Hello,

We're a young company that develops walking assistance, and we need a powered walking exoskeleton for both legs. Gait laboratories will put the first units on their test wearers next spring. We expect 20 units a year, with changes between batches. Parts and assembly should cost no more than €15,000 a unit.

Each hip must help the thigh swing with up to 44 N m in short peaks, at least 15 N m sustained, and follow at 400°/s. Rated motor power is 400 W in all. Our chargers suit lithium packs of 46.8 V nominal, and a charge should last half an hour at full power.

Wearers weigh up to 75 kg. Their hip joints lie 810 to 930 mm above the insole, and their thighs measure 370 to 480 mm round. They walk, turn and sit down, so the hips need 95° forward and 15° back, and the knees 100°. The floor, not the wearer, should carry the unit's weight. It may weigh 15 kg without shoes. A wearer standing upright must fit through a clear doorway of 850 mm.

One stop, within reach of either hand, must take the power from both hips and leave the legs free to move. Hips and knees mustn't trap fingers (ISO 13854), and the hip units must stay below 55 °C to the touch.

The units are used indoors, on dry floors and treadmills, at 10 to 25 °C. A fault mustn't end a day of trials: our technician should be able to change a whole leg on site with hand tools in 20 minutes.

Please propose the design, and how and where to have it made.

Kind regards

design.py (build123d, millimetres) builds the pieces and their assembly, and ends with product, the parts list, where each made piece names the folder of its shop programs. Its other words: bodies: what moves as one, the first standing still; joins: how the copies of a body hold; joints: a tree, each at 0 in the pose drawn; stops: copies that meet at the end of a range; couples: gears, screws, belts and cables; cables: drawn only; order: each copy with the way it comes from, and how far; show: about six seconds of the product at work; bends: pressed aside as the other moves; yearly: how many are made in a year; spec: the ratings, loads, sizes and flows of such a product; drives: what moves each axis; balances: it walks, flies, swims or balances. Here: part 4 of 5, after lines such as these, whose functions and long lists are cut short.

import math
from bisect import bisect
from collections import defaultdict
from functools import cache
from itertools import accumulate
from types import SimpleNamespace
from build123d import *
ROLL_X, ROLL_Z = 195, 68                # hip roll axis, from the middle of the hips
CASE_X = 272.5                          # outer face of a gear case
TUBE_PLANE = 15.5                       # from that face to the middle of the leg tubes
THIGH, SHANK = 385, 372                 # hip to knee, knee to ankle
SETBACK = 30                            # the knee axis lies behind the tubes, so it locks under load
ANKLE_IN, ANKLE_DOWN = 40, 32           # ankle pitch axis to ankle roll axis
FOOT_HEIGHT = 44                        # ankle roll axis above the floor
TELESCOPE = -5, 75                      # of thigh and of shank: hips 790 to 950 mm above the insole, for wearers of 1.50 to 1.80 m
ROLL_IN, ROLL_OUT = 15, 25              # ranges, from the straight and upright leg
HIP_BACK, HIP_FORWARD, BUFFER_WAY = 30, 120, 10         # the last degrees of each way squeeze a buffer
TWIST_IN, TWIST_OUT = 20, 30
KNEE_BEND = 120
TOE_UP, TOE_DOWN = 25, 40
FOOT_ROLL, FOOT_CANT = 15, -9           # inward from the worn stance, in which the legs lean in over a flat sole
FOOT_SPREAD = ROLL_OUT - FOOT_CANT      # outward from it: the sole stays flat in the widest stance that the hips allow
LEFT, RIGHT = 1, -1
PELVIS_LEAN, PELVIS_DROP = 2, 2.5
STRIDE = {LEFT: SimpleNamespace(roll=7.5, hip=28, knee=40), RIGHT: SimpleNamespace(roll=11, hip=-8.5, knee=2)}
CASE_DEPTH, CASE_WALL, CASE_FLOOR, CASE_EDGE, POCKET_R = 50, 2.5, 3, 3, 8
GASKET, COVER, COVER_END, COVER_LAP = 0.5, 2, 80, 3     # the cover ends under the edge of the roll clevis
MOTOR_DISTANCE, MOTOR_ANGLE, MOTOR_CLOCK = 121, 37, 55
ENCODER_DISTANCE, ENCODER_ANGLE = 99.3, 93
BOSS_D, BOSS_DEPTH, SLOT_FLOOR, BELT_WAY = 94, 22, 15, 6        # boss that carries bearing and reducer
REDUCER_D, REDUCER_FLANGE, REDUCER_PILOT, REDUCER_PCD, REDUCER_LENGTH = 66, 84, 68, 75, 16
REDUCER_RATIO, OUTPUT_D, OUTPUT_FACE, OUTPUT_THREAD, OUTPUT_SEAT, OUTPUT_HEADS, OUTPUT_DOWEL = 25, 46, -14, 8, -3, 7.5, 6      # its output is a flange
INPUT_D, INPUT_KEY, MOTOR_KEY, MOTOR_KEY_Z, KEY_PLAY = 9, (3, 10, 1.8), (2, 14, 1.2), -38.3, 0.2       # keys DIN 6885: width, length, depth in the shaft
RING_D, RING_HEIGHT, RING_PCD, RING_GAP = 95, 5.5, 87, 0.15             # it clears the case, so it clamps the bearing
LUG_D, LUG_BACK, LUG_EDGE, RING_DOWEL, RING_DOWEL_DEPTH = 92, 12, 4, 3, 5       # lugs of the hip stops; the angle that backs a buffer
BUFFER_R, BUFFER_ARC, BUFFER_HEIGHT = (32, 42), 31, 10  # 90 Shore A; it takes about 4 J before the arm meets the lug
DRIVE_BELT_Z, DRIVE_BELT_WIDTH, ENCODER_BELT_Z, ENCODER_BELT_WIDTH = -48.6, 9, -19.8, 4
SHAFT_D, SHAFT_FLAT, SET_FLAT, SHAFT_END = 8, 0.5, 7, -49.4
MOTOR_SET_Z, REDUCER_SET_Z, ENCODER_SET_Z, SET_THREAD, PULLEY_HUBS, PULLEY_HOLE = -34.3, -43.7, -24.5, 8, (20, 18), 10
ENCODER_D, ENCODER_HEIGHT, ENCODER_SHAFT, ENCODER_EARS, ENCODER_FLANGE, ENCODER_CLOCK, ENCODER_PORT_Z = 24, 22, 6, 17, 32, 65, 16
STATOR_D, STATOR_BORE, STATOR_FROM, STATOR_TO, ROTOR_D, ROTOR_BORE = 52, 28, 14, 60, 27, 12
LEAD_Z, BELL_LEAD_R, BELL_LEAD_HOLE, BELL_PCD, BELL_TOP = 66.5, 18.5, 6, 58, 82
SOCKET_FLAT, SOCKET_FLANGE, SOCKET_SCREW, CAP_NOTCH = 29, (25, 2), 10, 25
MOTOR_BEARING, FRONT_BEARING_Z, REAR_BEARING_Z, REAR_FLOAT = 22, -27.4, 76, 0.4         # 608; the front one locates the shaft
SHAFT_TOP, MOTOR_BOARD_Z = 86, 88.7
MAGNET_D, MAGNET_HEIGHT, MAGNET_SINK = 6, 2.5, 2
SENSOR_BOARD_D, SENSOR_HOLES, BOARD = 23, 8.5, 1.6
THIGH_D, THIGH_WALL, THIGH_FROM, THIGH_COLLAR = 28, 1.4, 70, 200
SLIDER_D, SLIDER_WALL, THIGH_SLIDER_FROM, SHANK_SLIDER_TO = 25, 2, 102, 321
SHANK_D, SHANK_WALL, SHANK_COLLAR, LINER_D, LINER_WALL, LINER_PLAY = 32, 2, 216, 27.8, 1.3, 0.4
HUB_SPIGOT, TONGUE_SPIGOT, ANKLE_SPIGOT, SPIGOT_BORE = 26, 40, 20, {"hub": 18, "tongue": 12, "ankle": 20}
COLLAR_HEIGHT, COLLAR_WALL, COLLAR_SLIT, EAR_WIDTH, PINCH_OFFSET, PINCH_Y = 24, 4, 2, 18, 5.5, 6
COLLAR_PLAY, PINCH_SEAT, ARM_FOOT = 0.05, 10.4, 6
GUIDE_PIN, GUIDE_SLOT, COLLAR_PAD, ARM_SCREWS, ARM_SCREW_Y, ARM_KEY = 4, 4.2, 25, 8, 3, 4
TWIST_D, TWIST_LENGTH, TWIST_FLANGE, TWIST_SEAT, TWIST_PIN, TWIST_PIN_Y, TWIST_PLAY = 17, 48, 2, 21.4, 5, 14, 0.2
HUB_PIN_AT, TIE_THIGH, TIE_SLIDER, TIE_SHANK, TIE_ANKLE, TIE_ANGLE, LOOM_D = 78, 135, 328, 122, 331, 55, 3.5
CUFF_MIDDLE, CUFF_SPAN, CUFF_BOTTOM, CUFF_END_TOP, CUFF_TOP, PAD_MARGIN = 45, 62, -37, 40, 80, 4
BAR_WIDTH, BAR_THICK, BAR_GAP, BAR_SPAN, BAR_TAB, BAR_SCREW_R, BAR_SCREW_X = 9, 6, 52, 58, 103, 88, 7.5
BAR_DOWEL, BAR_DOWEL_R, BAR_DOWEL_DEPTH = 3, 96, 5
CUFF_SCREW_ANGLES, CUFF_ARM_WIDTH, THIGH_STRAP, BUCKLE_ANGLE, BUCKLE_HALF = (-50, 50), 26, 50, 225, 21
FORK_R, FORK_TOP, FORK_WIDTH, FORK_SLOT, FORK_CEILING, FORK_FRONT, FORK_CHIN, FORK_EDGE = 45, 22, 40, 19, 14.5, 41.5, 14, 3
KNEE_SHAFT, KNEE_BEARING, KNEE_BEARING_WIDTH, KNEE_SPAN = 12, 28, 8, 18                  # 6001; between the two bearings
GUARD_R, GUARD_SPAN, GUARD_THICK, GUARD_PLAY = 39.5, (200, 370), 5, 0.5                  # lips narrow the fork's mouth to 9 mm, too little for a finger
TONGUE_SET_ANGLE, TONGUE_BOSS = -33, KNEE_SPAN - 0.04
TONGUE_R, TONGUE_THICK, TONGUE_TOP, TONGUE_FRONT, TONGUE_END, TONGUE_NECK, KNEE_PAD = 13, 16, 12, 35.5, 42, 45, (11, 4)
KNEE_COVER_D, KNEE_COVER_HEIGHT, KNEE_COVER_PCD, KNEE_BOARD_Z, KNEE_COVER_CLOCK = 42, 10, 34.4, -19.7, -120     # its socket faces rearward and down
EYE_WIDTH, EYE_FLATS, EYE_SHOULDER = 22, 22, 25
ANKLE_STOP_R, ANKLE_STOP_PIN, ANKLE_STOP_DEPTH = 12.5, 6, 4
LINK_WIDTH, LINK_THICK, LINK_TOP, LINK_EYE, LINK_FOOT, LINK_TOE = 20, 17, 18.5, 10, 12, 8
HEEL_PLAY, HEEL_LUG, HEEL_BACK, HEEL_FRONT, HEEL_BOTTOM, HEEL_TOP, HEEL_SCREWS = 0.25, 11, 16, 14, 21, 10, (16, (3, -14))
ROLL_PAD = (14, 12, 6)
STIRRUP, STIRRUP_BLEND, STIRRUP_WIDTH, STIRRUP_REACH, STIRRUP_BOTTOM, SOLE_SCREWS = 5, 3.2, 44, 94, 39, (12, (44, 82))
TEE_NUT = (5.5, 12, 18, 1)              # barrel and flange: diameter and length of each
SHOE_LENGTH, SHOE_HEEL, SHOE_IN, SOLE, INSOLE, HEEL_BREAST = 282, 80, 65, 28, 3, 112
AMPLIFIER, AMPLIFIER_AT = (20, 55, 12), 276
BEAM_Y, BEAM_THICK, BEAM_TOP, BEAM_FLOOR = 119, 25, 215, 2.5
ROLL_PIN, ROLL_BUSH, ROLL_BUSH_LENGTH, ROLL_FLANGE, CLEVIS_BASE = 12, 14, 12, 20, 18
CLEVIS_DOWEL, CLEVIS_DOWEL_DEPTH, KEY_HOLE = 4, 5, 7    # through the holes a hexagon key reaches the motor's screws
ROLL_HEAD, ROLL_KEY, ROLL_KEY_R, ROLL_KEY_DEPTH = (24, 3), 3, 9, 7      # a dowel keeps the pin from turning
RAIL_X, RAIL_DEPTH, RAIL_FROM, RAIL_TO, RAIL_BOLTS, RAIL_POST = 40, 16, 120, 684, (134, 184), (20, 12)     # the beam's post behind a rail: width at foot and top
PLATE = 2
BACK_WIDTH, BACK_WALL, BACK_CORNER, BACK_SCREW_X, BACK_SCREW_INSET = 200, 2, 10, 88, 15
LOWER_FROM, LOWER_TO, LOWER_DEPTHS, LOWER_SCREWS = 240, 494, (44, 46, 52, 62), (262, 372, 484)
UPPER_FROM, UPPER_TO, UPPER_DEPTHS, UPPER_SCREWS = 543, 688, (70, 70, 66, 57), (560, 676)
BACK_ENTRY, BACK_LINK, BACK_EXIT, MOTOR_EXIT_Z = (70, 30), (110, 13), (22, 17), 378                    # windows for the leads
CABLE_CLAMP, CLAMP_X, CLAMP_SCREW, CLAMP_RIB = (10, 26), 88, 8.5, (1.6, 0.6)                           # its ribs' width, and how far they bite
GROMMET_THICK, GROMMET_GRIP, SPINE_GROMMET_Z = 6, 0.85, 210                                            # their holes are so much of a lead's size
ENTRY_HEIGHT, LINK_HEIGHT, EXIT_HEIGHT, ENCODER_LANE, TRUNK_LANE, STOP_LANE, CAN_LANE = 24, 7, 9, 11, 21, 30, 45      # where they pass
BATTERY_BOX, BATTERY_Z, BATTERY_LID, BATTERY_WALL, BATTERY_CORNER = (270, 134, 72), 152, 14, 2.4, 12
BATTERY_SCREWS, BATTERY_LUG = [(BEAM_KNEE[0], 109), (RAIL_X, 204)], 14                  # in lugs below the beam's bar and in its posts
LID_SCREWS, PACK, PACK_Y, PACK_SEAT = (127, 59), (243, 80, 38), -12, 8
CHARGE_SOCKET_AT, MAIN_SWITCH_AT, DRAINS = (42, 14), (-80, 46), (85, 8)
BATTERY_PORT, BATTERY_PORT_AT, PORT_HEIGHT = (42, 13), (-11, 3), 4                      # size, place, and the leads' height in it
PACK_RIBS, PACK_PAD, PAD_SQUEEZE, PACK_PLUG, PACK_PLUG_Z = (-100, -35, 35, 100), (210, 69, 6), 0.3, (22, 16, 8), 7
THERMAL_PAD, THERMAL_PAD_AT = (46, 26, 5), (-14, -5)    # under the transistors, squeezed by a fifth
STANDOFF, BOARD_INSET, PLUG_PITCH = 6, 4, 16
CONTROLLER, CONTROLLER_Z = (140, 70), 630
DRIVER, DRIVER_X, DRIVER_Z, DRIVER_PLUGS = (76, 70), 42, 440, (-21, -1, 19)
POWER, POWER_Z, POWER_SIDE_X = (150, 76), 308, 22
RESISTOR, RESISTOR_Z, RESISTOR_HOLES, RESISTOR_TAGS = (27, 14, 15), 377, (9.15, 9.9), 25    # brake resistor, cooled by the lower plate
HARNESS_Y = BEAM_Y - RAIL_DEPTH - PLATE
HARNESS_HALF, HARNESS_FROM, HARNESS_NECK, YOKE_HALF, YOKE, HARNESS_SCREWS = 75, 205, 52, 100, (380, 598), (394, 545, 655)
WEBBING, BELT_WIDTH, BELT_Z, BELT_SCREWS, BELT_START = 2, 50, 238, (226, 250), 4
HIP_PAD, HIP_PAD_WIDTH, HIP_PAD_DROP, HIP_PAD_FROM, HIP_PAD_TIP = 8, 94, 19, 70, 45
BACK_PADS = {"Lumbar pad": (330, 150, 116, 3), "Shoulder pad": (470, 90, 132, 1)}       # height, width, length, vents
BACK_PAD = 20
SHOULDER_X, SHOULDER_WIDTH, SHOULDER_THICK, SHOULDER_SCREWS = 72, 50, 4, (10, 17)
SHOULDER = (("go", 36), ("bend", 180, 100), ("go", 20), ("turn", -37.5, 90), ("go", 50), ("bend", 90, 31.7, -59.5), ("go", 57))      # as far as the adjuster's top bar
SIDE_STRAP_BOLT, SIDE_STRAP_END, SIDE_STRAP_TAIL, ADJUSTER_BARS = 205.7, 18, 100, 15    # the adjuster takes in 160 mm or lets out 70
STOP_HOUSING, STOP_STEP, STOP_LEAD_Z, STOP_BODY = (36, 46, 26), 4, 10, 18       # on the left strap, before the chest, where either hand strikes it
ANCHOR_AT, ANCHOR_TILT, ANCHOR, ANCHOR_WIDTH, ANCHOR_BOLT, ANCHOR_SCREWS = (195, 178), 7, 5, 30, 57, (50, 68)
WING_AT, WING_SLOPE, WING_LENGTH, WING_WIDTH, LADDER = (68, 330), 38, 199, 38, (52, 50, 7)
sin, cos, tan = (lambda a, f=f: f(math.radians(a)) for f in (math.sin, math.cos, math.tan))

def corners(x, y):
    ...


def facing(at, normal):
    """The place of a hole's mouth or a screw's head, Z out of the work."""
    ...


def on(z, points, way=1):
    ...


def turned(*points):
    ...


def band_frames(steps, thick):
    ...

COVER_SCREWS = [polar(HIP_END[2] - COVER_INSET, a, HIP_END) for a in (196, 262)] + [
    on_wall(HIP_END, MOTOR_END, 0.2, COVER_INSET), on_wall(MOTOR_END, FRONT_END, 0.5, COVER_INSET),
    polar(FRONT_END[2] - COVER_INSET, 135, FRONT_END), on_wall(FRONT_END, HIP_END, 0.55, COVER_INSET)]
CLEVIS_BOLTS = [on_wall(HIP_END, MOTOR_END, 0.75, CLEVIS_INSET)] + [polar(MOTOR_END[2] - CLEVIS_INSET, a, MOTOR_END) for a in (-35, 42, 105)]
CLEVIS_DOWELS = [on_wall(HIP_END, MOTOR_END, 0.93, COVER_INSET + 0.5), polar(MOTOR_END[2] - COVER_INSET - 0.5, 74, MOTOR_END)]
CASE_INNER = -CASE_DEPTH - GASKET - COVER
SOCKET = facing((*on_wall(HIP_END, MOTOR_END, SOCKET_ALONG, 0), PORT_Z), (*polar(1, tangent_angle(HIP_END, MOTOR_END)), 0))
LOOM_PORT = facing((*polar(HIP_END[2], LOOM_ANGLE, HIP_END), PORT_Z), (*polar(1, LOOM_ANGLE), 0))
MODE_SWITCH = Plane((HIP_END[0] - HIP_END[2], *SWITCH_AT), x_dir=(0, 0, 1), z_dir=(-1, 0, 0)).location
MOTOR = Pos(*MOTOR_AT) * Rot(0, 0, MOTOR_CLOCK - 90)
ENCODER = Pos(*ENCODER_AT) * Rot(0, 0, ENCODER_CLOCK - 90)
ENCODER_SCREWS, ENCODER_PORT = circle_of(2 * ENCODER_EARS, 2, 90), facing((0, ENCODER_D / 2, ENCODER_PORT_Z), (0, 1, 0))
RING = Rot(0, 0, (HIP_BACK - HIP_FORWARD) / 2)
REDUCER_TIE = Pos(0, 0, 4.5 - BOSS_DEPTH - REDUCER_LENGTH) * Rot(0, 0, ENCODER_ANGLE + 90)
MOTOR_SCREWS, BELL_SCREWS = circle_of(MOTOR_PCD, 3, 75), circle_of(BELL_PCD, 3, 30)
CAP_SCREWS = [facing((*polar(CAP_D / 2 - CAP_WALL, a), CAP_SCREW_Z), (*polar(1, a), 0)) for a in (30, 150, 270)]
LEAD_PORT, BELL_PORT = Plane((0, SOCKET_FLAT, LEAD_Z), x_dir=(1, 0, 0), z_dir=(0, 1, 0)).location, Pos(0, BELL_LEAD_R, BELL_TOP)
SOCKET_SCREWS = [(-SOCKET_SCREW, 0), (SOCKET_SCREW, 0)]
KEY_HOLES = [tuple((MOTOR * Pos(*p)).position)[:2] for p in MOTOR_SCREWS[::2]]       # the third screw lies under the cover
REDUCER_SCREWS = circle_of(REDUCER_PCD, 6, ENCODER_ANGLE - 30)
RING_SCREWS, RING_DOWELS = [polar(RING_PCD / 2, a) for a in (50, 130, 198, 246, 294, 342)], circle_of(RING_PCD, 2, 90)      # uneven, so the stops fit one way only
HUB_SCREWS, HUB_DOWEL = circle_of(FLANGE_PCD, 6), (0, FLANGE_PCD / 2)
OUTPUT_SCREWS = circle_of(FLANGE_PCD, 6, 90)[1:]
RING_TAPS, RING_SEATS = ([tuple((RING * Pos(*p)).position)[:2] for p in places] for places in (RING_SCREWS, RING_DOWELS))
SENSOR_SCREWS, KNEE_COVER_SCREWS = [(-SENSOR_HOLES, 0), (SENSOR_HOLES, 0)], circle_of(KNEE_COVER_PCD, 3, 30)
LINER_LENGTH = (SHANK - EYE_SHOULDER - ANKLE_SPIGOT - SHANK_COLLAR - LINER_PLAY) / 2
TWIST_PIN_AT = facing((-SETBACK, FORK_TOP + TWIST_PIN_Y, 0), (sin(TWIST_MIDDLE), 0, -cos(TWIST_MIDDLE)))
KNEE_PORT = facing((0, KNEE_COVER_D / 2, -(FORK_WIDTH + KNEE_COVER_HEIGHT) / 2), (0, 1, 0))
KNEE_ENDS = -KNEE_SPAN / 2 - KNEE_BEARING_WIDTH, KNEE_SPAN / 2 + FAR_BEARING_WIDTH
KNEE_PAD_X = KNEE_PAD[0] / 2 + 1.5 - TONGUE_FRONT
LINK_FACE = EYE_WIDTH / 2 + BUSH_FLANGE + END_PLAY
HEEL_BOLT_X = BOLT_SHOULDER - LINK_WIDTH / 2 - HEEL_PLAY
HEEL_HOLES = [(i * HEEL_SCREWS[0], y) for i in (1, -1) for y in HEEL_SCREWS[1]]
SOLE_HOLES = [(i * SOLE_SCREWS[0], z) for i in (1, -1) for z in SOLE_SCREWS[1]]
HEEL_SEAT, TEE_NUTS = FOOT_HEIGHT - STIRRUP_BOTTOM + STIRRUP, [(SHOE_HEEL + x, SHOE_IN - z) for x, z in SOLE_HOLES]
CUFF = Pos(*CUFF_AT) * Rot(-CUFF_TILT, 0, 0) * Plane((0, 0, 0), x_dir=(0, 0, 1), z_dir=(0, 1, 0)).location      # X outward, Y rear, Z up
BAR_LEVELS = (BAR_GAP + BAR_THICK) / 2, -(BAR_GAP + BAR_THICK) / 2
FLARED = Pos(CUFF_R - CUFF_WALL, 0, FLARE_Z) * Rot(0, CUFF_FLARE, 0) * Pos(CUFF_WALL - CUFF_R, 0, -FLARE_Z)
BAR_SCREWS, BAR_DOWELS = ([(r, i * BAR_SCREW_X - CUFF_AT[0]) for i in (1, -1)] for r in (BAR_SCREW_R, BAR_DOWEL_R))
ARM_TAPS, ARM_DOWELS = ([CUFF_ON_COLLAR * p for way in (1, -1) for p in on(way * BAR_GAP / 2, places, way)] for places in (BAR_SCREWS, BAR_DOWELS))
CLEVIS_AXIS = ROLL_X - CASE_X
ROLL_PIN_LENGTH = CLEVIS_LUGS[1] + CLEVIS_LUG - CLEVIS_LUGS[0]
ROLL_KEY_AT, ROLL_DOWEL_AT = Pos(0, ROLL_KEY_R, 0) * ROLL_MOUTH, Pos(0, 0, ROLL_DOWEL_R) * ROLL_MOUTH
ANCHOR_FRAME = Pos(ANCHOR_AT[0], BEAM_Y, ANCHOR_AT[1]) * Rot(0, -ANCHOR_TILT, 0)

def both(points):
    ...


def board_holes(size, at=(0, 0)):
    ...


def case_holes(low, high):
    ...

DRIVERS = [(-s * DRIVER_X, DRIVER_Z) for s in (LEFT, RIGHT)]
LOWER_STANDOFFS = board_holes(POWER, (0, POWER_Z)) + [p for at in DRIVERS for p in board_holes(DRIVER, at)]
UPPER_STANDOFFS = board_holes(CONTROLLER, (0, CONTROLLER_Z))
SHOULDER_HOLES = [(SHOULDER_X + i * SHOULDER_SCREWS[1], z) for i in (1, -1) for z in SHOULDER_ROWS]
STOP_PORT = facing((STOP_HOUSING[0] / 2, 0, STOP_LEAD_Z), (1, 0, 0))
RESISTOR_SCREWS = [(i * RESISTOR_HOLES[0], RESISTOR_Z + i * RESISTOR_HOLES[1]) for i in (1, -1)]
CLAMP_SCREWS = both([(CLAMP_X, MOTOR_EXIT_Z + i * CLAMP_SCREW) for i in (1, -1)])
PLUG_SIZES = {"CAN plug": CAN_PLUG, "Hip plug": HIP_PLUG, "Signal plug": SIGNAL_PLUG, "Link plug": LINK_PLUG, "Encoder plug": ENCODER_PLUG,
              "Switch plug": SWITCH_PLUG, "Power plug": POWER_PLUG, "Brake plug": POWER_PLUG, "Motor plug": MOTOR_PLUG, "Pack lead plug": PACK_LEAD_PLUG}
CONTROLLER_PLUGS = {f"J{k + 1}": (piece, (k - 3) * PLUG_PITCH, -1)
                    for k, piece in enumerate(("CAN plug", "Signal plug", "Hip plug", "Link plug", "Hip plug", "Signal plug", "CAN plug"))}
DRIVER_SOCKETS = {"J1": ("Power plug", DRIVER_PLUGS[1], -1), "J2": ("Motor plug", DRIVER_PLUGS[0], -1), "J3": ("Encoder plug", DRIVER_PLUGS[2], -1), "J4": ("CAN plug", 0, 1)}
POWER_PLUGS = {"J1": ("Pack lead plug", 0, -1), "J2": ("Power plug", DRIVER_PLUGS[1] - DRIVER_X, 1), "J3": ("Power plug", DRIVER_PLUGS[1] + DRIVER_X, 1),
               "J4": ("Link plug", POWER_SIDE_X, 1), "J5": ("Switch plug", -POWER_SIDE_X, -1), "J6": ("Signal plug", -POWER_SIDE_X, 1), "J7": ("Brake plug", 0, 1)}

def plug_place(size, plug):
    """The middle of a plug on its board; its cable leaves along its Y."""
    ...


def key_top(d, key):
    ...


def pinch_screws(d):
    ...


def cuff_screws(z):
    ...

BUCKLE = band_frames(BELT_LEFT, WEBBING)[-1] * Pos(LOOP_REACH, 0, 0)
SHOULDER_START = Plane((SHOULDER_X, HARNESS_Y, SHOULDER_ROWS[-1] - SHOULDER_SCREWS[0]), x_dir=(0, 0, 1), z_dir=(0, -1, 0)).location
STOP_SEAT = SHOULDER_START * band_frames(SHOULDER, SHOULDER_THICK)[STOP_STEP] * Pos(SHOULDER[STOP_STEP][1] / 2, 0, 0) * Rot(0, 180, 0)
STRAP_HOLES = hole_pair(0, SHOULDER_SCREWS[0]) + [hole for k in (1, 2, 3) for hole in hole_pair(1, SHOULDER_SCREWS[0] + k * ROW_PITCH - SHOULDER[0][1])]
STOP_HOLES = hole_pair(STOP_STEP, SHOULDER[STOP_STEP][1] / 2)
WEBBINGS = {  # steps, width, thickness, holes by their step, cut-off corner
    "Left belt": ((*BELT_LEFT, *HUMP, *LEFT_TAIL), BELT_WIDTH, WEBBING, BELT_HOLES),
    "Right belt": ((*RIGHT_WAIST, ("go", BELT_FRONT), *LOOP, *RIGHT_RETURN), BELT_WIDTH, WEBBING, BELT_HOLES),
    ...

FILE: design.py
def make_magnet():
    return turned((0, 0), (MAGNET_D, 0, 0.2), (MAGNET_D, MAGNET_HEIGHT, 0.2), (0, MAGNET_HEIGHT))


# ================================================================ the stride
def leg_frames(side, trunk):
    """Frames of one leg within the pelvis, as for a left leg; the sole lies level."""
    q, f = STRIDE[side], SimpleNamespace()
    f.roll = Pos(ROLL_X, 0, ROLL_Z) * Rot(0, q.roll, 0)
    f.case = f.roll * Pos(CASE_X - ROLL_X, 0, -ROLL_Z) * Plane.YZ.location
    f.hub = f.case * Rot(0, 0, -q.hip)
    f.thigh = f.hub * Pos(0, 0, TUBE_PLANE)
    f.knee = f.thigh * Pos(SETBACK, -THIGH, 0)
    f.shank = f.knee * Rot(0, 0, q.knee)
    f.ankle = f.shank * Pos(-SETBACK, -SHANK, 0)
    up = (trunk.inverse() * Pos(0, 0, 1)).position
    up = (f.ankle.inverse() * Pos(f.ankle.position + Vector(side * up.X, up.Y, up.Z))).position
    f.toe_up, f.foot_roll = math.degrees(math.atan2(up.X, up.Y)), math.degrees(math.atan2(up.Z, math.hypot(up.X, up.Y)))
    f.link = f.ankle * Rot(0, 0, -f.toe_up)
    f.foot = f.link * Pos(0, -ANKLE_DOWN, -ANKLE_IN) * Rot(f.foot_roll, 0, 0)
    return f


def across(place, flip="X"):
    """The place on the other side of the wearer, for a piece that is symmetric or mirrored in its own X, Y or Z."""
    p, other = Plane(place), lambda v: Vector(-v.X, v.Y, v.Z)
    return Plane(other(p.origin), x_dir=other(p.x_dir) * (-1 if flip == "X" else 1), z_dir=other(p.z_dir) * (-1 if flip == "Z" else 1)).location


TRUNK = Rot(PELVIS_LEAN, PELVIS_DROP, 0)
LEGS = {side: leg_frames(side, TRUNK) for side in (LEFT, RIGHT)}
PELVIS = Pos(0, 0, FOOT_HEIGHT - (TRUNK * across(LEGS[RIGHT].foot)).position.Z) * TRUNK
BACK = Plane((0, BEAM_Y, 0), x_dir=(-1, 0, 0), z_dir=(0, 1, 0)).location
BATTERY = BACK * Pos(0, BATTERY_Z, BEAM_THICK)
DOWNWARD = Plane((0, 0, 0), x_dir=(-1, 0, 0), z_dir=(0, -1, 0)).location        # Z down the leg, Y inward
UPWARD = Plane((0, 0, 0), x_dir=(1, 0, 0), z_dir=(0, 1, 0)).location
ON_BODY = Plane((0, 0, 0), x_dir=(1, 0, 0), z_dir=(0, -1, 0)).location          # webbing that leaves the back toward the side
X, Y, Z = Vector(1, 0, 0), Vector(0, 1, 0), Vector(0, 0, 1)

# ================================================================ putting it together
COPIES, BODIES, JOINS, ORDER = defaultdict(list), defaultdict(list, frame=[]), [], []
JOINTS, STOPS, COUPLES, DRIVES, BENDS, CABLES = [], [], [], [], [], []
numbers = lambda v: [round(c, 5) for c in v]


class Bench:
    """Puts pieces on one side of the wearer, and notes their bodies, joins and ways in."""

    def __init__(self, side, group=None):
        self.side, self.hand, self.steps = side, "left" if side == LEFT else "right", []
        self.group = group and f"{self.hand} {group}"

    def world(self, place, flip="X"):
        return PELVIS * (place if self.side == LEFT else across(place, flip))

    def point(self, frame, at=(0, 0, 0)):
        return self.world(frame * Pos(*at)).position

    def way(self, frame, way):
        return (self.point(frame, way) - self.point(frame)).normalized()

    def body(self, name):
        return name if name == "frame" else f"{self.hand} {name}"

    def copy(self, piece, body, place, flip="X"):
        piece = piece.replace("Sided", self.hand.title())
        COPIES[piece].append(self.world(place, flip))
        BODIES[self.body(body)].append(name := f"{piece}-{len(COPIES[piece])}")
        return name

    def step(self, names, place=None, way=None, travel=30, in_place=None):
        self.steps.append({"put": names, **({"in_place": in_place} if in_place else {"from": numbers(self.way(place, way)), "travel": travel} if way else {})})

    def put(self, piece, body, place, way=None, travel=30, flip="X", join=None, in_place=None):
        name = self.copy(piece, body, place, flip)
        self.step([name], place, way, travel, in_place)
        JOINS.extend([[name, *join]] if join else [])
        return name

    def each(self, piece, body, frame, places, travel=30, join=None, way=Z):
        """Fasteners, each along its own axis; those that lie alike go in one step."""
        names = [self.copy(piece, body, frame * p) for p in places]
        ways = [tuple(round(c, 3) for c in self.way(frame * p, way)) for p in places]
        for one in dict.fromkeys(ways):
            self.step([n for n, w in zip(names, ways) if w == one], frame * places[ways.index(one)], way, travel)
        JOINS.extend([n, *join] for n in names if join)
        return names

    def slide_in(self, piece, body, place, moves, flip="X"):
        """moves: from its place outward."""
        name = self.copy(piece, body, place, flip)
        self.steps.append({"put": [name], "path": [numbers(self.way(place, move) * move.length) for move in moves]})
        return name

    def thread_on(self, piece, place, strap):
        self.steps.append({"put": [name := self.copy(piece, "frame", place, "Y")], "along": strap})
        return name

    def unit(self, parts, way=None, travel=30):
        names = [self.copy(*p) for p in parts]
        self.step(names, parts[0][2], way, travel)
        return names

    def bearing(self, number, place, way, travel, housing, shaft):
        """housing, shaft: the body and, if it is there already, the copy that each ring is pressed to."""
        rings = self.unit([(f"Bearing {number} outer ring", housing[0], place), (f"Bearing {number} inner ring", shaft[0], place)], way, travel)
        JOINS.extend([ring, to[1], "press"] for ring, to in zip(rings, (housing, shaft)) if to[1:])
        return rings

    def both_sides(self):
        """A bench for each side that notes its steps with this one's."""
        for side in (LEFT, RIGHT):
            bench = Bench(side)
            bench.steps = self.steps
            yield bench

    def aside(self, group):
        return Bench(self.side, group)

    def fit(self, other, frame, way, travel):
        ORDER.append({"group": other.group, "steps": other.steps})
        self.step(["@" + other.group], frame, way, travel)

    def joint(self, name, on_body, moves, frame, axis, at=(0, 0, 0), kind="hinge", **more):
        way = self.way(frame, axis) * (self.side if kind == "hinge" else 1)
        JOINTS.append({"name": self.body(name), "type": kind, "on": self.body(on_body), "moves": self.body(moves), "at": numbers(self.point(frame, at)), "axis": numbers(way), **more})

    def stops(self, name, *pairs):
        span = next(j["range"] for j in JOINTS if j["name"] == self.body(name))
        STOPS.extend({"joint": self.body(name), "at": at, "between": list(pair)} for at, pair in zip(span, pairs * 2))

    def cable(self, d, *points):
        """points: body, frame, place and heading."""
        CABLES.append({"d": d, "finish": "black rubber", "through": [[self.body(b), numbers(self.point(frame, at)), numbers(self.way(frame, way))] for b, frame, at, way in points]})


def set_screw(radius, length, z=0):
    return facing((0, radius + length, z), (0, 1, 0))


def build_motor(bench, m):
    motor = bench.aside("motor")
    housing = motor.put("Motor housing", "drive", m)
    stator = motor.put("Stator", "drive", m, Z, 70, join=(housing, "glue"))
    motor.put("Motor socket", "drive", m * LEAD_PORT, Z, 15)  # the windings, their thermistor and the sensor's lead are soldered to it
    motor.each("Cap screw M2x6", "drive", m * LEAD_PORT, on(SOCKET_FLANGE[1], SOCKET_SCREWS))
    spindle = bench.aside("rotor")
    shaft = spindle.put("Motor shaft", "rotor", m)
    rotor = spindle.put("Rotor", "rotor", m, Z, 80, join=(shaft, "glue"))
    spindle.put("Sensor magnet", "rotor", m * Pos(0, 0, SHAFT_TOP - MAGNET_SINK), Z, 10, join=(shaft, "glue"))
    motor.fit(spindle, m, Z, 135)
    motor.bearing("608", m * Pos(0, 0, FRONT_BEARING_Z), -Z, 35, ("drive", housing), ("rotor", shaft))
    motor.put("Circlip", "drive", m * Pos(0, 0, FRONT_BEARING_Z), -Z, 30, join=(housing, "snap"))  # set into its groove with pliers
    rear = bench.aside("end bell")
    bell = rear.put("End bell", "drive", m)
    rear.bearing("608", m * Pos(0, 0, REAR_BEARING_Z), -Z, 15, ("drive", bell), ("rotor", shaft))
    rear.put("Bell grommet", "drive", m * BELL_PORT, Z, 12, join=(bell, "glue"))
    motor.fit(rear, m, Z, 20)
    motor.each("Cap screw M3x10", "drive", m, on(BELL_TOP, BELL_SCREWS))
    motor.put("Sensor board", "drive", m * Pos(0, 0, MOTOR_BOARD_Z + BOARD) * Rot(0, 180, 0), -Z, 15)
    motor.each("Cap screw M2x6", "drive", m, on(MOTOR_BOARD_Z + BOARD, SENSOR_SCREWS))
    motor.put("Motor key", "rotor", m, Y, 8)
    wheel = motor.put("Motor pulley", "rotor", m, -Z)
    motor.each("Set screw M4x6", "rotor", m, [set_screw(key_top(SHAFT_D, MOTOR_KEY), 6, MOTOR_SET_Z)])
    return motor, stator, rotor, wheel


def build_drive(bench, f, n):
    drive, c, m, e = bench.aside("hip drive"), f.case, f.case * MOTOR, f.case * ENCODER
    case = drive.put("Sided gear case", "drive", c)
    _, inner = drive.unit([("Output bearing outer ring", "drive", c), ("Output bearing inner ring", "thigh", f.hub)], Z, 20)
    flange = drive.put("Output flange", "thigh", f.hub, -Z, 65, join=(inner, "press"))
    drive.each("Dowel 5x35", "thigh", f.hub, on(OUTPUT_FACE - OUTPUT_DOWEL, [HUB_DOWEL]), 40, (flange, "press"))

    encoder = bench.aside("hip encoder")
    encoder.unit([("Hip encoder", "drive", e), ("Hip encoder shaft", "encoder shaft", e)])
    encoder_wheel = encoder.put("Encoder pulley", "encoder shaft", e, -Z, 20)
    encoder.each("Set screw M4x6", "encoder shaft", e, [set_screw(ENCODER_SHAFT / 2 - SHAFT_FLAT, 6, ENCODER_SET_Z)])
    drive.fit(encoder, c, -Z, 80)
    drive.each("Washer M3", "drive", e, on(0, ENCODER_SCREWS))
    drive.each("Button screw M3x8", "drive", e, on(0.5, ENCODER_SCREWS))
    encoder_belt = drive.put("Encoder belt", "drive", c * Pos(0, 0, ENCODER_BELT_Z) * Rot(0, 0, ENCODER_ANGLE - 90), in_place="wound")

    gear = bench.aside("reducer")
    reducer, carrier, eccentric = gear.unit([("Reducer housing", "drive", c * Rot(0, 0, ENCODER_ANGLE - 90)), ("Reducer output", "thigh", f.hub), ("Reducer input", "reducer input", c)])
    big_wheel = gear.put("Reducer pulley", "reducer input", c, -Z, 20)
    gear.each("Set screw M4x6", "reducer input", c, [set_screw(key_top(INPUT_D, INPUT_KEY), 6, REDUCER_SET_Z)])
    drive.fit(gear, c, -Z, 60)
    drive.each("Cap screw M4x10", "drive", c, on(-BOSS_DEPTH - 4, REDUCER_SCREWS, -1), 40)
    drive.each("Cap screw M4x18", "thigh", f.hub, on(OUTPUT_SEAT, OUTPUT_SCREWS), 35)  # class 12.9: they carry 80 N m by friction, and the dowel the rest

    drive.each("Dowel 3x10", "drive", c, on(-RING_DOWEL_DEPTH, RING_SEATS), 15, (case, "press"))
    ring = n.ring = drive.put("Bearing ring", "drive", c * RING, Z, 15)
    drive.each("Countersunk screw M3x10", "drive", c * RING, on(RING_HEIGHT, RING_SCREWS))
    drive.put("Seal sleeve", "thigh", f.hub, Z, 15, join=(flange, "glue"))
    drive.put("Lip seal", "drive", c, Z, 15, join=(ring, "press"))
    buffer = c * RING * Pos(0, 0, RING_HEIGHT + BUFFER_HEIGHT / 2)
    n.hip_pads = [drive.put("Stop pad", "drive", buffer * Rot(0, turn, 0), Z * way, 15, "Z", (ring, "glue")) for turn, way in ((0, 1), (180, -1))]

    motor, stator, rotor, small_wheel = build_motor(bench, m)
    drive.fit(motor, c, Z, 60)
    drive.each("Washer M4", "drive", m, on(-CASE_FLOOR, MOTOR_SCREWS, -1), 55)
    drive.each("Cap screw M4x10", "drive", m, on(-CASE_FLOOR - 0.8, MOTOR_SCREWS, -1), 60)
    belt = drive.put("Drive belt", "drive", c * Pos(0, 0, DRIVE_BELT_Z) * Rot(0, 0, MOTOR_ANGLE - 90), in_place="wound")
    drive.put("Socket nut", "drive", c * SOCKET * Pos(0, 0, -CASE_WALL - 3), -Z, 6)
    drive.put("Sensor socket", "drive", c * SOCKET, Z, 20)
    drive.put("Loom socket", "drive", c * LOOM_PORT, Z, 12)
    drive.put("Reducer tie", "drive", c * REDUCER_TIE, join=(reducer, "tie"), in_place="tied")
    if bench.side == LEFT:
        drive.put("Rocker switch", "drive", c * MODE_SWITCH, Z, 25, join=(case, "snap"))
    drive.each("Dowel 4x10", "drive", c, on(CLEVIS_DOWEL_DEPTH + 1 - CASE_DEPTH, CLEVIS_DOWELS, -1), 15, (case, "press"))
    n.clevis = drive.put("Sided roll clevis", "drive", c, -Z, 15)
    drive.each("Countersunk screw M6x20", "drive", c, on(CLEVIS_AXIS + CLEVIS_BASE, CLEVIS_BOLTS, -1), 45)
    drive.each("Dowel 3x10", "drive", c, [ROLL_KEY_AT * Pos(0, 0, -ROLL_KEY_DEPTH)], 15, (n.clevis, "press"))
    n.roll_dowel, = drive.each("Dowel 6x50", "drive", c, [ROLL_DOWEL_AT * Pos(0, 0, -(ROLL_PIN_LENGTH + 50) / 2)], 55, (n.clevis, "press"))
    # A belt is checked and tensioned with the leg in place: the cover comes off by its own screws, and two plugs come out over the motor's.
    drive.each("Blanking plug", "drive", c, on(CLEVIS_AXIS + CLEVIS_BASE, KEY_HOLES, -1), 40, (n.clevis, "press"))
    for piece, z in (("Cover gasket", -CASE_DEPTH - GASKET / 2), ("Gear cover", CASE_INNER + COVER / 2)):
        drive.slide_in(piece, "drive", c * Pos(0, 0, z), [X * -2 * COVER_LAP, Z * -20], "Z")
    drive.each("Button screw M3x8", "drive", c, on(CASE_INNER, COVER_SCREWS, -1))
    drive.put("Motor cap", "drive", m, Z, 100)
    drive.each("Button screw M3x8", "drive", m, CAP_SCREWS, 14)

    bench.joint("hip pitch", "drive", "thigh", c, -Z, range=[-HIP_BACK - STRIDE[bench.side].hip, HIP_FORWARD - STRIDE[bench.side].hip])
    bench.joint("reducer input", "drive", "reducer input", c, -Z, (0, 0, -BOSS_DEPTH - REDUCER_LENGTH))
    bench.joint("motor", "drive", "rotor", m, -Z, (0, 0, STATOR_FROM))
    bench.joint("hip encoder", "drive", "encoder shaft", e, -Z)
    name = bench.body
    COUPLES.extend([{"follows": name("reducer input"), "drive": name("hip pitch"), "ratio": REDUCER_RATIO, "between": [eccentric, carrier], "unit": True},
                    {"follows": name("motor"), "drive": name("reducer input"), "between": [small_wheel, big_wheel], "belt": belt},
                    {"follows": name("hip encoder"), "drive": name("hip pitch"), "between": [encoder_wheel, flange], "belt": encoder_belt}])
    # 0.5 N m rated and 1.1 N m peak at the motor, 4000 rpm, 50:1, 80% efficient. Braking at peak current puts 1.1 x 50 / 0.8 = 69 N m on the reducer.
    DRIVES.append({"joint": name("hip pitch"), "by": [stator, rotor], "rated": 20, "peak": 44, "speed": 480, "brake": False})
    return drive

def build_foot(bench, f, n):
    foot, p = bench.aside("foot"), f.foot
    n.heel = foot.put("Heel clevis", "foot", p)
    n.roll_pad = foot.put("Roll pad", "foot", p * Pos(0, -LINK_EYE - ROLL_PAD[2], 0) * UPWARD, Z, join=(n.heel, "glue"))
    stirrup = foot.put("Stirrup", "foot", p * Plane((0, -STIRRUP_BOTTOM, -HEEL_BACK), x_dir=(0, 0, -1), z_dir=(0, 1, 0)).location, X, 15, "Y")
    foot.each("Button screw M4x10", "foot", p, on(-HEEL_BACK - STIRRUP, HEEL_HOLES, -1))
    link, eye = bench.aside("ankle link"), Pos(0, -ANKLE_DOWN, -ANKLE_IN) * Rot(0, 90, 0)
    n.link = link.put("Ankle link", "ankle link", f.link)
    link.put("Link bush", "ankle link", f.link * eye, Z, join=(n.link, "press"))
    n.ankle_pin, = link.each("Dowel 6x16", "ankle link", f.link, on(ANKLE_STOP_DEPTH - EYE_WIDTH / 2 - 16.5, [(0, ANKLE_STOP_R)]), 20, (n.link, "press"))
    foot.fit(link, p, Y + Z * 0.3, 40)
    foot.each("Shoulder bolt", "foot", p, [facing((bench.side * HEEL_BOLT_X, 0, 0), (bench.side, 0, 0))], 50)
    shoe = p * Plane((SHOE_HEEL, -FOOT_HEIGHT, -SHOE_IN), x_dir=(-1, 0, 0), z_dir=(0, 1, 0)).location
    n.sole, upper, _ = foot.unit([(f"Sided shoe {part}", "foot", shoe, "Y") for part in ("sole", "upper", "laces")], Z - Y * 0.3, 70)
    for x, y in TEE_NUTS:  # set from inside the shoe; the sole is clamped between their flanges and the stirrup
        foot.slide_in("Tee nut M4", "foot", shoe * Pos(x, y, SOLE), [Z * (TEE_NUT[1] + 2), Vector(SHOE_HEEL - 15 - x, -y), Z * 80])
    foot.each("Button screw M4x20", "foot", p, [facing((x, -STIRRUP_BOTTOM, -z), (0, -1, 0)) for x, z in SOLE_HOLES])
    foot.put("Heel piece", "foot", shoe * Pos(0, 0, HEEL_SEAT / 2), -Z, 15, "Z", (n.sole, "glue"))
    foot.put("Stirrup tread", "foot", p * Pos(0, -FOOT_HEIGHT, 0) * UPWARD, -Z, 15, join=(stirrup, "glue"))
    foot.put("Sided insole", "foot", shoe, flip="Y", join=(n.sole, "glue"), in_place="threaded")  # bent and slid in through the shoe's collar
    n.shoe = shoe
    return foot


def build_knee(bench, f, n):
    knee, k, s = bench.aside("knee"), f.knee, f.shank
    n.fork = knee.put("Sided knee fork", "knee", k)
    knee.bearing("6901", k * Pos(0, 0, KNEE_SPAN / 2), -Z, 45, ("knee", n.fork), ("shank",))
    blade = bench.aside("knee tongue")
    n.tongue = blade.put("Knee tongue", "shank", s, flip="Z")
    n.knee_pad = blade.put("Knee pad", "shank", s * Pos(KNEE_PAD_X, FORK_CEILING - KNEE_PAD[1], 0) * UPWARD, Z, 10, join=(n.tongue, "glue"))
    knee.fit(blade, k, X * 0.3 - Y, 70)
    for way in (1, -1):  # rubber: bent into the tongue's grooves, and peeled off again when the tongue is to come out
        knee.put("Knee guard", "knee", k * Pos(0, 0, way * (FORK_SLOT - GUARD_THICK) / 2), flip="Z", join=(n.fork, "glue"), in_place="threaded")
    axle, turn = bench.aside("knee shaft"), s * Rot(0, 0, TONGUE_SET_ANGLE - 90)
    shaft = axle.put("Knee shaft", "shank", turn)
    axle.bearing("6001", k * Pos(0, 0, KNEE_ENDS[0]), -Z, 15, ("knee",), ("shank", shaft))
    axle.put("Sensor magnet", "shank", s * Pos(0, 0, KNEE_ENDS[0] + MAGNET_SINK - MAGNET_HEIGHT), -Z, 10, join=(shaft, "glue"))
    knee.fit(axle, k, -Z, 45)
    knee.each("Set screw M5x6", "shank", turn, [set_screw(KNEE_SHAFT / 2 - SHAFT_FLAT, 6)], 45)
    lid, c = bench.aside("knee cover"), k * Rot(0, 0, KNEE_COVER_CLOCK)
    n.knee_port = c * KNEE_PORT
    lid.put("Knee cover", "knee", c)
    lid.put("Loom socket", "knee", n.knee_port, Z, 12)
    lid.put("Sensor board", "knee", c * Pos(0, 0, KNEE_BOARD_Z - BOARD), Z, 12)
    lid.each("Cap screw M2x6", "knee", c, on(KNEE_BOARD_Z, SENSOR_SCREWS))
    knee.fit(lid, k, -Z, 12)
    knee.each("Button screw M3x16", "knee", k, on(-FORK_WIDTH / 2 - KNEE_COVER_HEIGHT, KNEE_COVER_SCREWS, -1))

    upper = bench.aside("thigh slider")
    n.thigh_slider = upper.put("Thigh slider", "thigh slider", f.thigh * Pos(0, -THIGH_SLIDER_FROM, 0) * DOWNWARD)
    upper.put("Twist bush", "thigh slider", f.thigh * Pos(0, FORK_TOP - THIGH, 0) * UPWARD, -Z, 55, join=(n.thigh_slider, "press"))
    knee.fit(upper, k, Y, 55)
    n.twist_pin, = knee.each("Dowel 5x20", "knee", k * TWIST_PIN_AT, [Pos(0, 0, SLIDER_D / 2 - 20)], join=(n.fork, "press"))
    n.shank_slider = knee.put("Shank slider", "shank", s * Pos(-SETBACK, -TONGUE_NECK, 0) * DOWNWARD, Z, 50, join=(n.tongue, "glue"))
    knee.each("Spring pin 4x24", "shank", s, on(0, [(-SETBACK, -TONGUE_NECK - TONGUE_SPIGOT / 2)]), 35, (n.tongue, "press"))
    return knee


def tie_place(frame, down, angle=TIE_ANGLE):
    return frame * Pos(0, -down, 0) * Rot(0, -angle, 0) * UPWARD


def own_hand(bench, places):
    """Collars are alike on both legs, so their screws don't change sides."""
    return places if bench.side == LEFT else [across(p) for p in places]


def build_leg(bench, f, n):
    leg, t, a = bench.aside("leg"), f.thigh, f.ankle
    hub = n.hub = leg.put("Hip hub", "thigh", f.hub)
    outer = n.thigh_tube = leg.put("Thigh tube", "thigh", t * Pos(0, -THIGH_FROM, 0) * DOWNWARD, Z, 35, join=(hub, "glue"))
    leg.each("Spring pin 4x28", "thigh", t, on(0, [(0, -HUB_PIN_AT)]), 35, (hub, "press"))
    leg.put("Pin band", "thigh", t * Pos(0, -HUB_PIN_AT, 0) * DOWNWARD, Z, 135, join=(outer, "crimp"))  # shrunk on with hot air
    c = t * Pos(0, -THIGH_COLLAR, 0)
    n.thigh_collar = leg.put("Thigh collar", "thigh", c, -Y, 20, join=(outer, "glue"))
    leg.each("Dowel 4x16", "thigh", c, on(-COLLAR_PAD - ARM_KEY, [(0, PINCH_Y)]), 20, (n.thigh_collar, "press"), -Z)
    leg.fit(build_knee(bench, f, n), t, -Y, 85)
    n.thigh_pin, = leg.each("Dowel 4x18", "thigh", c, on(-COLLAR_PAD - ARM_KEY, [(0, -PINCH_Y)]), 20, (n.thigh_collar, "press"), -Z)
    fixed, setting = own_hand(bench, pinch_screws(THIGH_D))
    leg.each("Cap screw M5x16", "thigh", c, [fixed])
    leg.each("Clamp lever", "thigh", c, [Plane(setting.position, x_dir=(0, -bench.side * cos(25), bench.side * sin(25)), z_dir=Plane(setting).z_dir).location * Rot(0, 0, 180)])

    cuff = t * CUFF
    bracket = bench.aside("cuff arm")
    arm = bracket.put("Cuff arm", "thigh", c)
    bracket.each("Dowel 3x10", "thigh", c, [p * Pos(0, 0, -BAR_DOWEL_DEPTH) for p in ARM_DOWELS], 12, (arm, "press"))
    leg.fit(bracket, c, -Z, 15)
    leg.each("Cap screw M4x12", "thigh", c, on(-COLLAR_PAD - ARM_FOOT, both([(ARM_SCREWS, ARM_SCREW_Y)]), -1))
    for z in BAR_LEVELS:
        way = math.copysign(1, z)
        leg.put("Cuff bar", "thigh", cuff * Pos(0, 0, z), Z * way, 15, "Z")
        leg.each("Button screw M4x12", "thigh", cuff, on(z + way * BAR_THICK / 2, BAR_SCREWS, way), 16)
    middle = cuff * Rot(0, 0, CUFF_MIDDLE)
    shell = leg.put("Cuff shell", "thigh", middle, -X, 50, "Y")
    leg.each("Countersunk screw M3x8", "thigh", middle, [p for z in BAR_LEVELS for p in cuff_screws(z)], 15)
    leg.put("Cuff pad", "thigh", middle * FLARED, -X, 55, "Y", (shell, "glue"))
    front = cuff * Rot(0, 0, BUCKLE_ANGLE) * Rot(180, 0, 0)
    strap = leg.put("Thigh strap", "thigh", front, flip="Z", join=(shell, "glue"), in_place="threaded")  # passed between the bars and laid round the shell
    leg.put("Thigh pad", "thigh", front, flip="Z", join=(strap, "glue"), in_place="threaded")
    buckle, _ = leg.unit([("Ratchet buckle", "thigh", front, "Z"), ("Ratchet lever", "thigh", front, "Z")], X, 20)
    JOINS.append([buckle, strap, "sew"])
    leg.put("Toothed strap", "thigh", front, flip="Z", join=(strap, "sew"), in_place="threaded")

    lower = bench.aside("lower shank")
    n.ankle_end = lower.put("Ankle end", "lower shank", a, flip="Z")
    lower.each("Ankle bush", "lower shank", a, [p for way in (1, -1) for p in on(way * EYE_WIDTH / 2, [(0, 0)], way)], 15, (n.ankle_end, "press"))
    top = a * Pos(0, SHANK - SHANK_COLLAR, 0)
    outer = n.shank_tube = lower.put("Shank tube", "lower shank", top * DOWNWARD, -Z, 30, join=(n.ankle_end, "glue"))
    lower.each("Spring pin 4x32", "lower shank", a, on(0, [(0, EYE_SHOULDER + ANKLE_SPIGOT / 2)]), 40, (n.ankle_end, "press"))
    for k in (1, 0):
        lower.put("Shank liner", "lower shank", top * Pos(0, -LINER_PLAY - k * LINER_LENGTH, 0) * DOWNWARD, -Z, 120)
    n.shank_collar = lower.put("Shank collar", "lower shank", top, Y, 20, join=(outer, "clamp"))
    n.amplifier = a * Pos(0, SHANK - AMPLIFIER_AT, 0)
    lower.put("Sole amplifier", "lower shank", n.amplifier, -Z, 15, join=(outer, "glue"))
    leg.fit(lower, a, -Y, 90)
    n.shank_pin, = leg.each("Dowel 4x10", "lower shank", top, on(-SHANK_D / 2 - COLLAR_WALL, [(0, PINCH_Y)]), 15, (n.shank_collar, "press"), -Z)
    leg.each("Cap screw M5x16", "lower shank", top, own_hand(bench, pinch_screws(SHANK_D)))
    leg.fit(build_foot(bench, f, n), a, -Z, 15)
    leg.each("Shoulder bolt", "ankle link", f.link, on(LINK_FACE, [(0, 0)]), 50)
    n.ties = [tie_place(t, TIE_THIGH), tie_place(t, TIE_SLIDER), tie_place(f.shank * Pos(-SETBACK, 0, 0), TIE_SHANK), tie_place(a, TIE_ANKLE - SHANK, 0)]
    return leg


def leg_joints(bench, f, n):
    q, free = STRIDE[bench.side], {"holds_by": "load", "lifted": True}
    other = "right" if bench.side == LEFT else "left"
    clear = {"after": {f"{other} hip roll": -ROLL_OUT - STRIDE[-bench.side].roll}}
    bench.joint("hip roll", "frame", "drive", f.roll, Y, (0, BEAM_Y + BEAM_THICK / 2, 0), range=[-ROLL_OUT - q.roll, ROLL_IN - q.roll], **free, **clear)
    JOINTS.insert(0, JOINTS.pop())
    bench.joint("thigh length", "thigh", "thigh slider", f.thigh, -Y, (0, -THIGH_COLLAR, 0), "slide", range=list(TELESCOPE), holds_by=[n.thigh_collar, n.thigh_slider], lifted=True, **clear)
    bench.joint("leg twist", "thigh slider", "knee", f.knee, Y, (-SETBACK, FORK_TOP + TWIST_LENGTH / 2, 0), range=[-TWIST_IN, TWIST_OUT], **free, **clear)
    bench.joint("knee", "knee", "shank", f.knee, Z, range=[-q.knee, KNEE_BEND - q.knee], **free, **clear)
    bench.joint("shank length", "shank", "lower shank", f.ankle, -Y, (0, SHANK - SHANK_COLLAR, 0), "slide", range=list(TELESCOPE), holds_by=[n.shank_collar, n.shank_slider], lifted=True, **clear)
    bench.joint("ankle pitch", "lower shank", "ankle link", f.ankle, -Z, range=[round(-TOE_DOWN - f.toe_up, 2), round(TOE_UP - f.toe_up, 2)], **free, **clear)
    bench.joint("ankle roll", "ankle link", "foot", f.foot, X, range=[round(FOOT_CANT + end - f.foot_roll, 2) for end in (-FOOT_ROLL, FOOT_SPREAD)], **free, **clear)
    bench.stops("hip roll", (n.roll_dowel, "Pelvis beam-1"))
    bench.stops("hip pitch", (n.hub, n.ring))
    bench.stops("thigh length", (n.thigh_pin, n.thigh_slider))
    bench.stops("leg twist", (n.twist_pin, n.thigh_slider))
    bench.stops("knee", (n.knee_pad, n.fork), (n.tongue, n.fork))
    bench.stops("shank length", (n.shank_pin, n.shank_slider))
    bench.stops("ankle pitch", (n.ankle_pin, n.ankle_end))
    bench.stops("ankle roll", (n.link, n.heel))
    BENDS.extend([[n.roll_pad, n.link], *([pad, n.hub] for pad in n.hip_pads)])


def build_board(bench, piece, size, at, plugs):
    unit, place = bench.aside(f"{piece.lower()} {len(COPIES[piece]) + 1}"), BACK * Pos(*at, STANDOFF)
    name = unit.put(piece, "frame", place)
    for socket in plugs.values():
        unit.put(socket[0], "frame", place * plug_place(size, socket), Z, 15, join=(name, "solder"))  # the socket is soldered; its plug, drawn as one with it, pulls out
    bench.fit(unit, BACK, Z, 20)
    bench.each("Button screw M3x6", "frame", place, on(BOARD, board_holes(size)))


def build_frame(main):
    beam = main.put("Pelvis beam", "frame", BACK)
    for z, way in ((0, -1), (BEAM_THICK, 1)):
        main.each("Roll bush", "frame", BACK, on(z, both([(ROLL_X, ROLL_Z)]), way), 20, (beam, "press"))
    for b in main.both_sides():
        b.put("Strap anchor", "frame", ANCHOR_FRAME * Plane((0, 0, 0), x_dir=(-1, 0, 0), z_dir=(0, -1, 0)).location, Z, 20, "Y")
        b.each("Button screw M5x16", "frame", ANCHOR_FRAME, [facing((-d, -ANCHOR, 0), (0, -1, 0)) for d in ANCHOR_SCREWS], 20)
    main.each("Spine rail", "frame", BACK, [Pos(x, 0, 0) for x in (RAIL_X, -RAIL_X)], 20, way=-Z)
    main.each("Button screw M6x30", "frame", BACK, on(-RAIL_DEPTH, both([(RAIL_X, z) for z in RAIL_BOLTS]), -1), 40)
    for piece, standoffs, screws in (("Lower plate", LOWER_STANDOFFS, LOWER_SCREWS), ("Upper plate", UPPER_STANDOFFS, UPPER_SCREWS)):
        tray = main.aside(piece.lower())
        plate = tray.put(piece, "frame", BACK)
        tray.each("Standoff M3x6", "frame", BACK, on(0, standoffs), 12, (plate, "press"), -Z)
        if piece == "Lower plate":
            tray.each("Clinch nut M3", "frame", BACK, on(0, RESISTOR_SCREWS + CLAMP_SCREWS, -1), 10, (plate, "press"))
            resistor = tray.put("Brake resistor", "frame", BACK * Pos(0, RESISTOR_Z, PLATE), Z, 15)
            tray.each("Cap screw M3x6", "frame", BACK, on(PLATE + 2, RESISTOR_SCREWS))
            tray.put("Thermal switch", "frame", BACK * Pos(0, RESISTOR_Z, PLATE + RESISTOR[2]), Z, 15, join=(resistor, "glue"))  # with heat-conducting epoxy for 180 C
        main.fit(tray, BACK, Z, 20)
        main.each("Button screw M4x10", "frame", BACK, on(PLATE, both([(RAIL_X, z) for z in screws])))
    main.each("Thermal pad", "frame", BACK, [Pos(*at, PLATE) * Pos(*THERMAL_PAD_AT) for at in DRIVERS], 15, ("Lower plate-1", "glue"))  # held by their own tack
    upright = lambda x, y, turn=0: Pos(x, y, PLATE) * Rot(0, 0, turn) * Rot(90, 0, 0)
    for piece, places, plate in (("Entry grommet", [upright(0, LOWER_FROM + GROMMET_THICK / 2)], "Lower plate-1"), ("Lower grommet", [upright(0, LOWER_TO - GROMMET_THICK / 2)], "Lower plate-1"),
                                 ("Exit grommet", [upright(i * (GROMMET_THICK - BACK_WIDTH) / 2, MOTOR_EXIT_Z, 90 * i) for i in (LEFT, RIGHT)], "Lower plate-1"),
                                 ("Upper grommet", [upright(0, UPPER_FROM + GROMMET_THICK / 2)], "Upper plate-1"), ("Spine grommet", [Pos(0, SPINE_GROMMET_Z) * Rot(-90, 0, 0)], beam)):
        main.each(piece, "frame", BACK, places, 20, (plate, "glue"), Y)
    build_board(main, "Power board", POWER, (0, POWER_Z), POWER_PLUGS)
    for at in DRIVERS:
        build_board(main, "Driver board", DRIVER, at, DRIVER_SOCKETS)
    build_board(main, "Controller board", CONTROLLER, (0, CONTROLLER_Z), CONTROLLER_PLUGS)


def clamp_cables(main):
    top = PLATE + 2 * EXIT_HEIGHT
    for z, turn, way in ((PLATE, 0, Z), (top, 180, -Z)):
        main.each("Cable clamp", "frame", BACK, [Pos(*at, z) * Rot(turn, 0, 0) for at in both([(CLAMP_X, MOTOR_EXIT_Z)])], 25, way=way)
    main.each("Cap screw M3x25", "frame", BACK, on(top, CLAMP_SCREWS))


def close_case(main, piece, *span):
    shell = main.aside(piece.lower())
    case = shell.put(piece, "frame", BACK * Pos(0, 0, PLATE))
    shell.each("Insert M4", "frame", BACK, on(PLATE, case_holes(*span), -1), 12, (case, "press"))  # knurled and melted in
    main.fit(shell, BACK, Z, 60)
    main.each("Button screw M4x8", "frame", BACK, on(0, case_holes(*span), -1))


def build_harness_plate(main):
    back, front = main.aside("harness plate"), -RAIL_DEPTH - PLATE
    plate = back.put("Harness plate", "frame", BACK * Pos(0, 0, front))
    back.each("Clinch nut M4", "frame", BACK, on(-RAIL_DEPTH, both(SHOULDER_HOLES)) + on(front, both([WING_AT]), -1), 10, (plate, "press"))
    for piece, (z, *_) in BACK_PADS.items():
        back.put(piece, "frame", BACK * Pos(0, z, front - BACK_PAD), -Z, join=(plate, "glue"))
    for b in back.both_sides():
        wing = Pos(WING_AT[0], HARNESS_Y + PLATE + WEBBING, WING_AT[1]) * ON_BODY * Rot(0, 0, -WING_SLOPE)
        strap = b.put("Wing strap", "frame", wing * Pos(-7, 0, 0), -Z, 10, "Y")
        b.each("Wide washer M4", "frame", wing, on(0, [(0, 0)], -1), 10)
        b.each("Button screw M4x8", "frame", wing, on(-1, [(0, 0)], -1), 12)
        b.put("Ladder lock", "frame", wing * Pos(WING_LENGTH - 21, 0, WEBBING), Z, 15, "Y", (strap, "sew"))
    main.fit(back, BACK, -Z, 30)
    main.each("Button screw M4x10", "frame", BACK, on(front, both([(RAIL_X, z) for z in HARNESS_SCREWS]), -1))


def build_shoulder_straps(main):
    for b in main.both_sides():
        upper = b.put("Sided shoulder strap", "frame", SHOULDER_START, flip="Y", in_place="threaded")
        b.put("Strap plate", "frame", SHOULDER_START * Pos(SHOULDER_SCREWS[0], 0, SHOULDER_THICK) * Rot(0, 0, 90), Z, 15)
        b.each("Button screw M4x12", "frame", SHOULDER_START, on(SHOULDER_THICK + PLATE, [h[1:3] for h in STRAP_HOLES[:2]]), 18)
        end = SHOULDER_START * band_frames(SHOULDER, SHOULDER_THICK)[-1]
        JOINS.append([b.thread_on("Strap buckle", end, upper), upper, "sew"])
        b.put("Side strap", "frame", end * Pos(SIDE_STRAP_BOLT + SIDE_STRAP_END, 0, -WEBBING) * Rot(0, 0, 180), flip="Y", in_place="threaded")
        bolt = ANCHOR_FRAME * facing((WEBBING, -ANCHOR_BOLT, 0), (1, 0, 0))
        b.each("Wide washer M6", "frame", bolt, [Pos()], 10)
        b.each("Button screw M6x16", "frame", bolt, [Pos(0, 0, 1.6)], 22)
        b.each("Lock nut M6", "frame", bolt, on(-WEBBING - ANCHOR, [(0, 0)], -1), 11)
    stop, screws = main.aside("stop button"), [(0, h[2]) for h in STOP_HOLES]
    housing = stop.put("Stop housing", "frame", STOP_SEAT)
    stop.each("Insert M4", "frame", STOP_SEAT, on(0, screws, -1), 12, (housing, "press"))
    stop.put("Stop button", "frame", STOP_SEAT * Pos(0, 0, STOP_HOUSING[2]), Z, 30)
    stop.put("Button nut", "frame", STOP_SEAT * Pos(0, 0, STOP_HOUSING[2] - BATTERY_WALL - 4), -Z, 30)
    stop.put("Button grommet", "frame", STOP_SEAT * STOP_PORT, Z, 12, join=(housing, "glue"))
    main.fit(stop, STOP_SEAT, Z, 20)
    main.put("Strap plate", "frame", STOP_SEAT * Pos(0, 0, -SHOULDER_THICK - PLATE) * Rot(0, 0, 90), -Z, 15)
    main.each("Button screw M4x12", "frame", STOP_SEAT, on(-SHOULDER_THICK - PLATE, screws, -1), 18)


def build_waist_belt(main):
    start, front = Pos(BELT_START, HARNESS_Y, BELT_Z) * ON_BODY, -RAIL_DEPTH - PLATE - WEBBING - PLATE
    belts = {b.side: b.put("Sided belt", "frame", start, flip="Y", in_place="threaded") for b in main.both_sides()}
    main.put("Belt plate", "frame", BACK * Pos(0, BELT_Z, front), -Z)
    main.each("Button screw M4x16", "frame", BACK, on(front, both([(RAIL_X, z) for z in BELT_SCREWS]), -1))
    main.thread_on("Belt buckle", start * BUCKLE, belts[LEFT])  # its bar is captive in the right belt's sewn loop
    main.put("Belt tip", "frame", start * band_frames(WEBBINGS["Left belt"][0], WEBBING)[-1], X, 20, join=(belts[LEFT], "crimp"))
    for b in main.both_sides():
        b.put("Sided hip pad", "frame", Pos(HIP_PAD_FROM, HARNESS_Y - WEBBING, BELT_Z - HIP_PAD_DROP) * ON_BODY, flip="Y", join=(belts[b.side], "glue"), in_place="threaded")


def build_battery(main):
    rim, tray = BATTERY_BOX[2] - BATTERY_LID, main.aside("battery box")
    box = tray.put("Battery box", "frame", BATTERY)
    tray.each("Insert M3", "frame", BATTERY, on(rim, corners(*LID_SCREWS)), 10, (box, "press"))  # knurled and melted in
    socket = BATTERY * facing((-BATTERY_BOX[0] / 2, *CHARGE_SOCKET_AT), (-1, 0, 0))
    tray.put("Charge socket", "frame", socket, Z, 20)
    tray.put("Charge nut", "frame", socket * Pos(0, 0, -BATTERY_WALL - 4), -Z, 12)
    tray.put("Battery grommet", "frame", BATTERY * Pos(BATTERY_PORT_AT[0], (BATTERY_BOX[1] - GROMMET_THICK) / 2, BATTERY_PORT_AT[1]) * Rot(90, 0, 0), -Z, 12, join=(box, "glue"))
    main.fit(tray, BACK, Z, 20)
    for piece, z in (("Wide washer M5", 0), ("Button screw M5x12", 1.2)):
        main.each(piece, "frame", BACK, on(BEAM_THICK + BATTERY_WALL + z, both(BATTERY_SCREWS)), 70)
    cells = BATTERY * Pos(0, PACK_Y, PACK_SEAT)
    # the pack is sold with its plug, which is pulled out by hand before the pack is lifted from its cradle
    pack, _ = main.unit([("Battery pack", "frame", cells), ("Pack plug", "frame", cells * Pos(0, PACK[1] / 2, PACK_PLUG_Z))], Z, 60)
    main.put("Pack pad", "frame", cells * Pos(0, (PACK_PAD[1] - PACK[1]) / 2, PACK[2]), Z, 20, join=(pack, "glue"))
    top = main.aside("battery lid")
    lid = top.put("Battery lid", "frame", BATTERY * Pos(0, 0, rim))
    top.put("Rocker switch", "frame", BATTERY * Pos(*MAIN_SWITCH_AT, BATTERY_BOX[2]), Z, 25, join=(lid, "snap"))
    main.fit(top, BACK, Z, 25)
    main.each("Cap screw M3x8", "frame", BATTERY, on(rim + 4, corners(*LID_SCREWS)))


def lead(at, size, plug):
    """Where a cable leaves a plug on a board, within the back unit."""
    return tuple((Pos(*at, STANDOFF) * plug_place(size, plug) * Pos(0, PLUG_SIZES[plug[0]][1] / 2, PLUG_SIZES[plug[0]][2] / 2)).position)
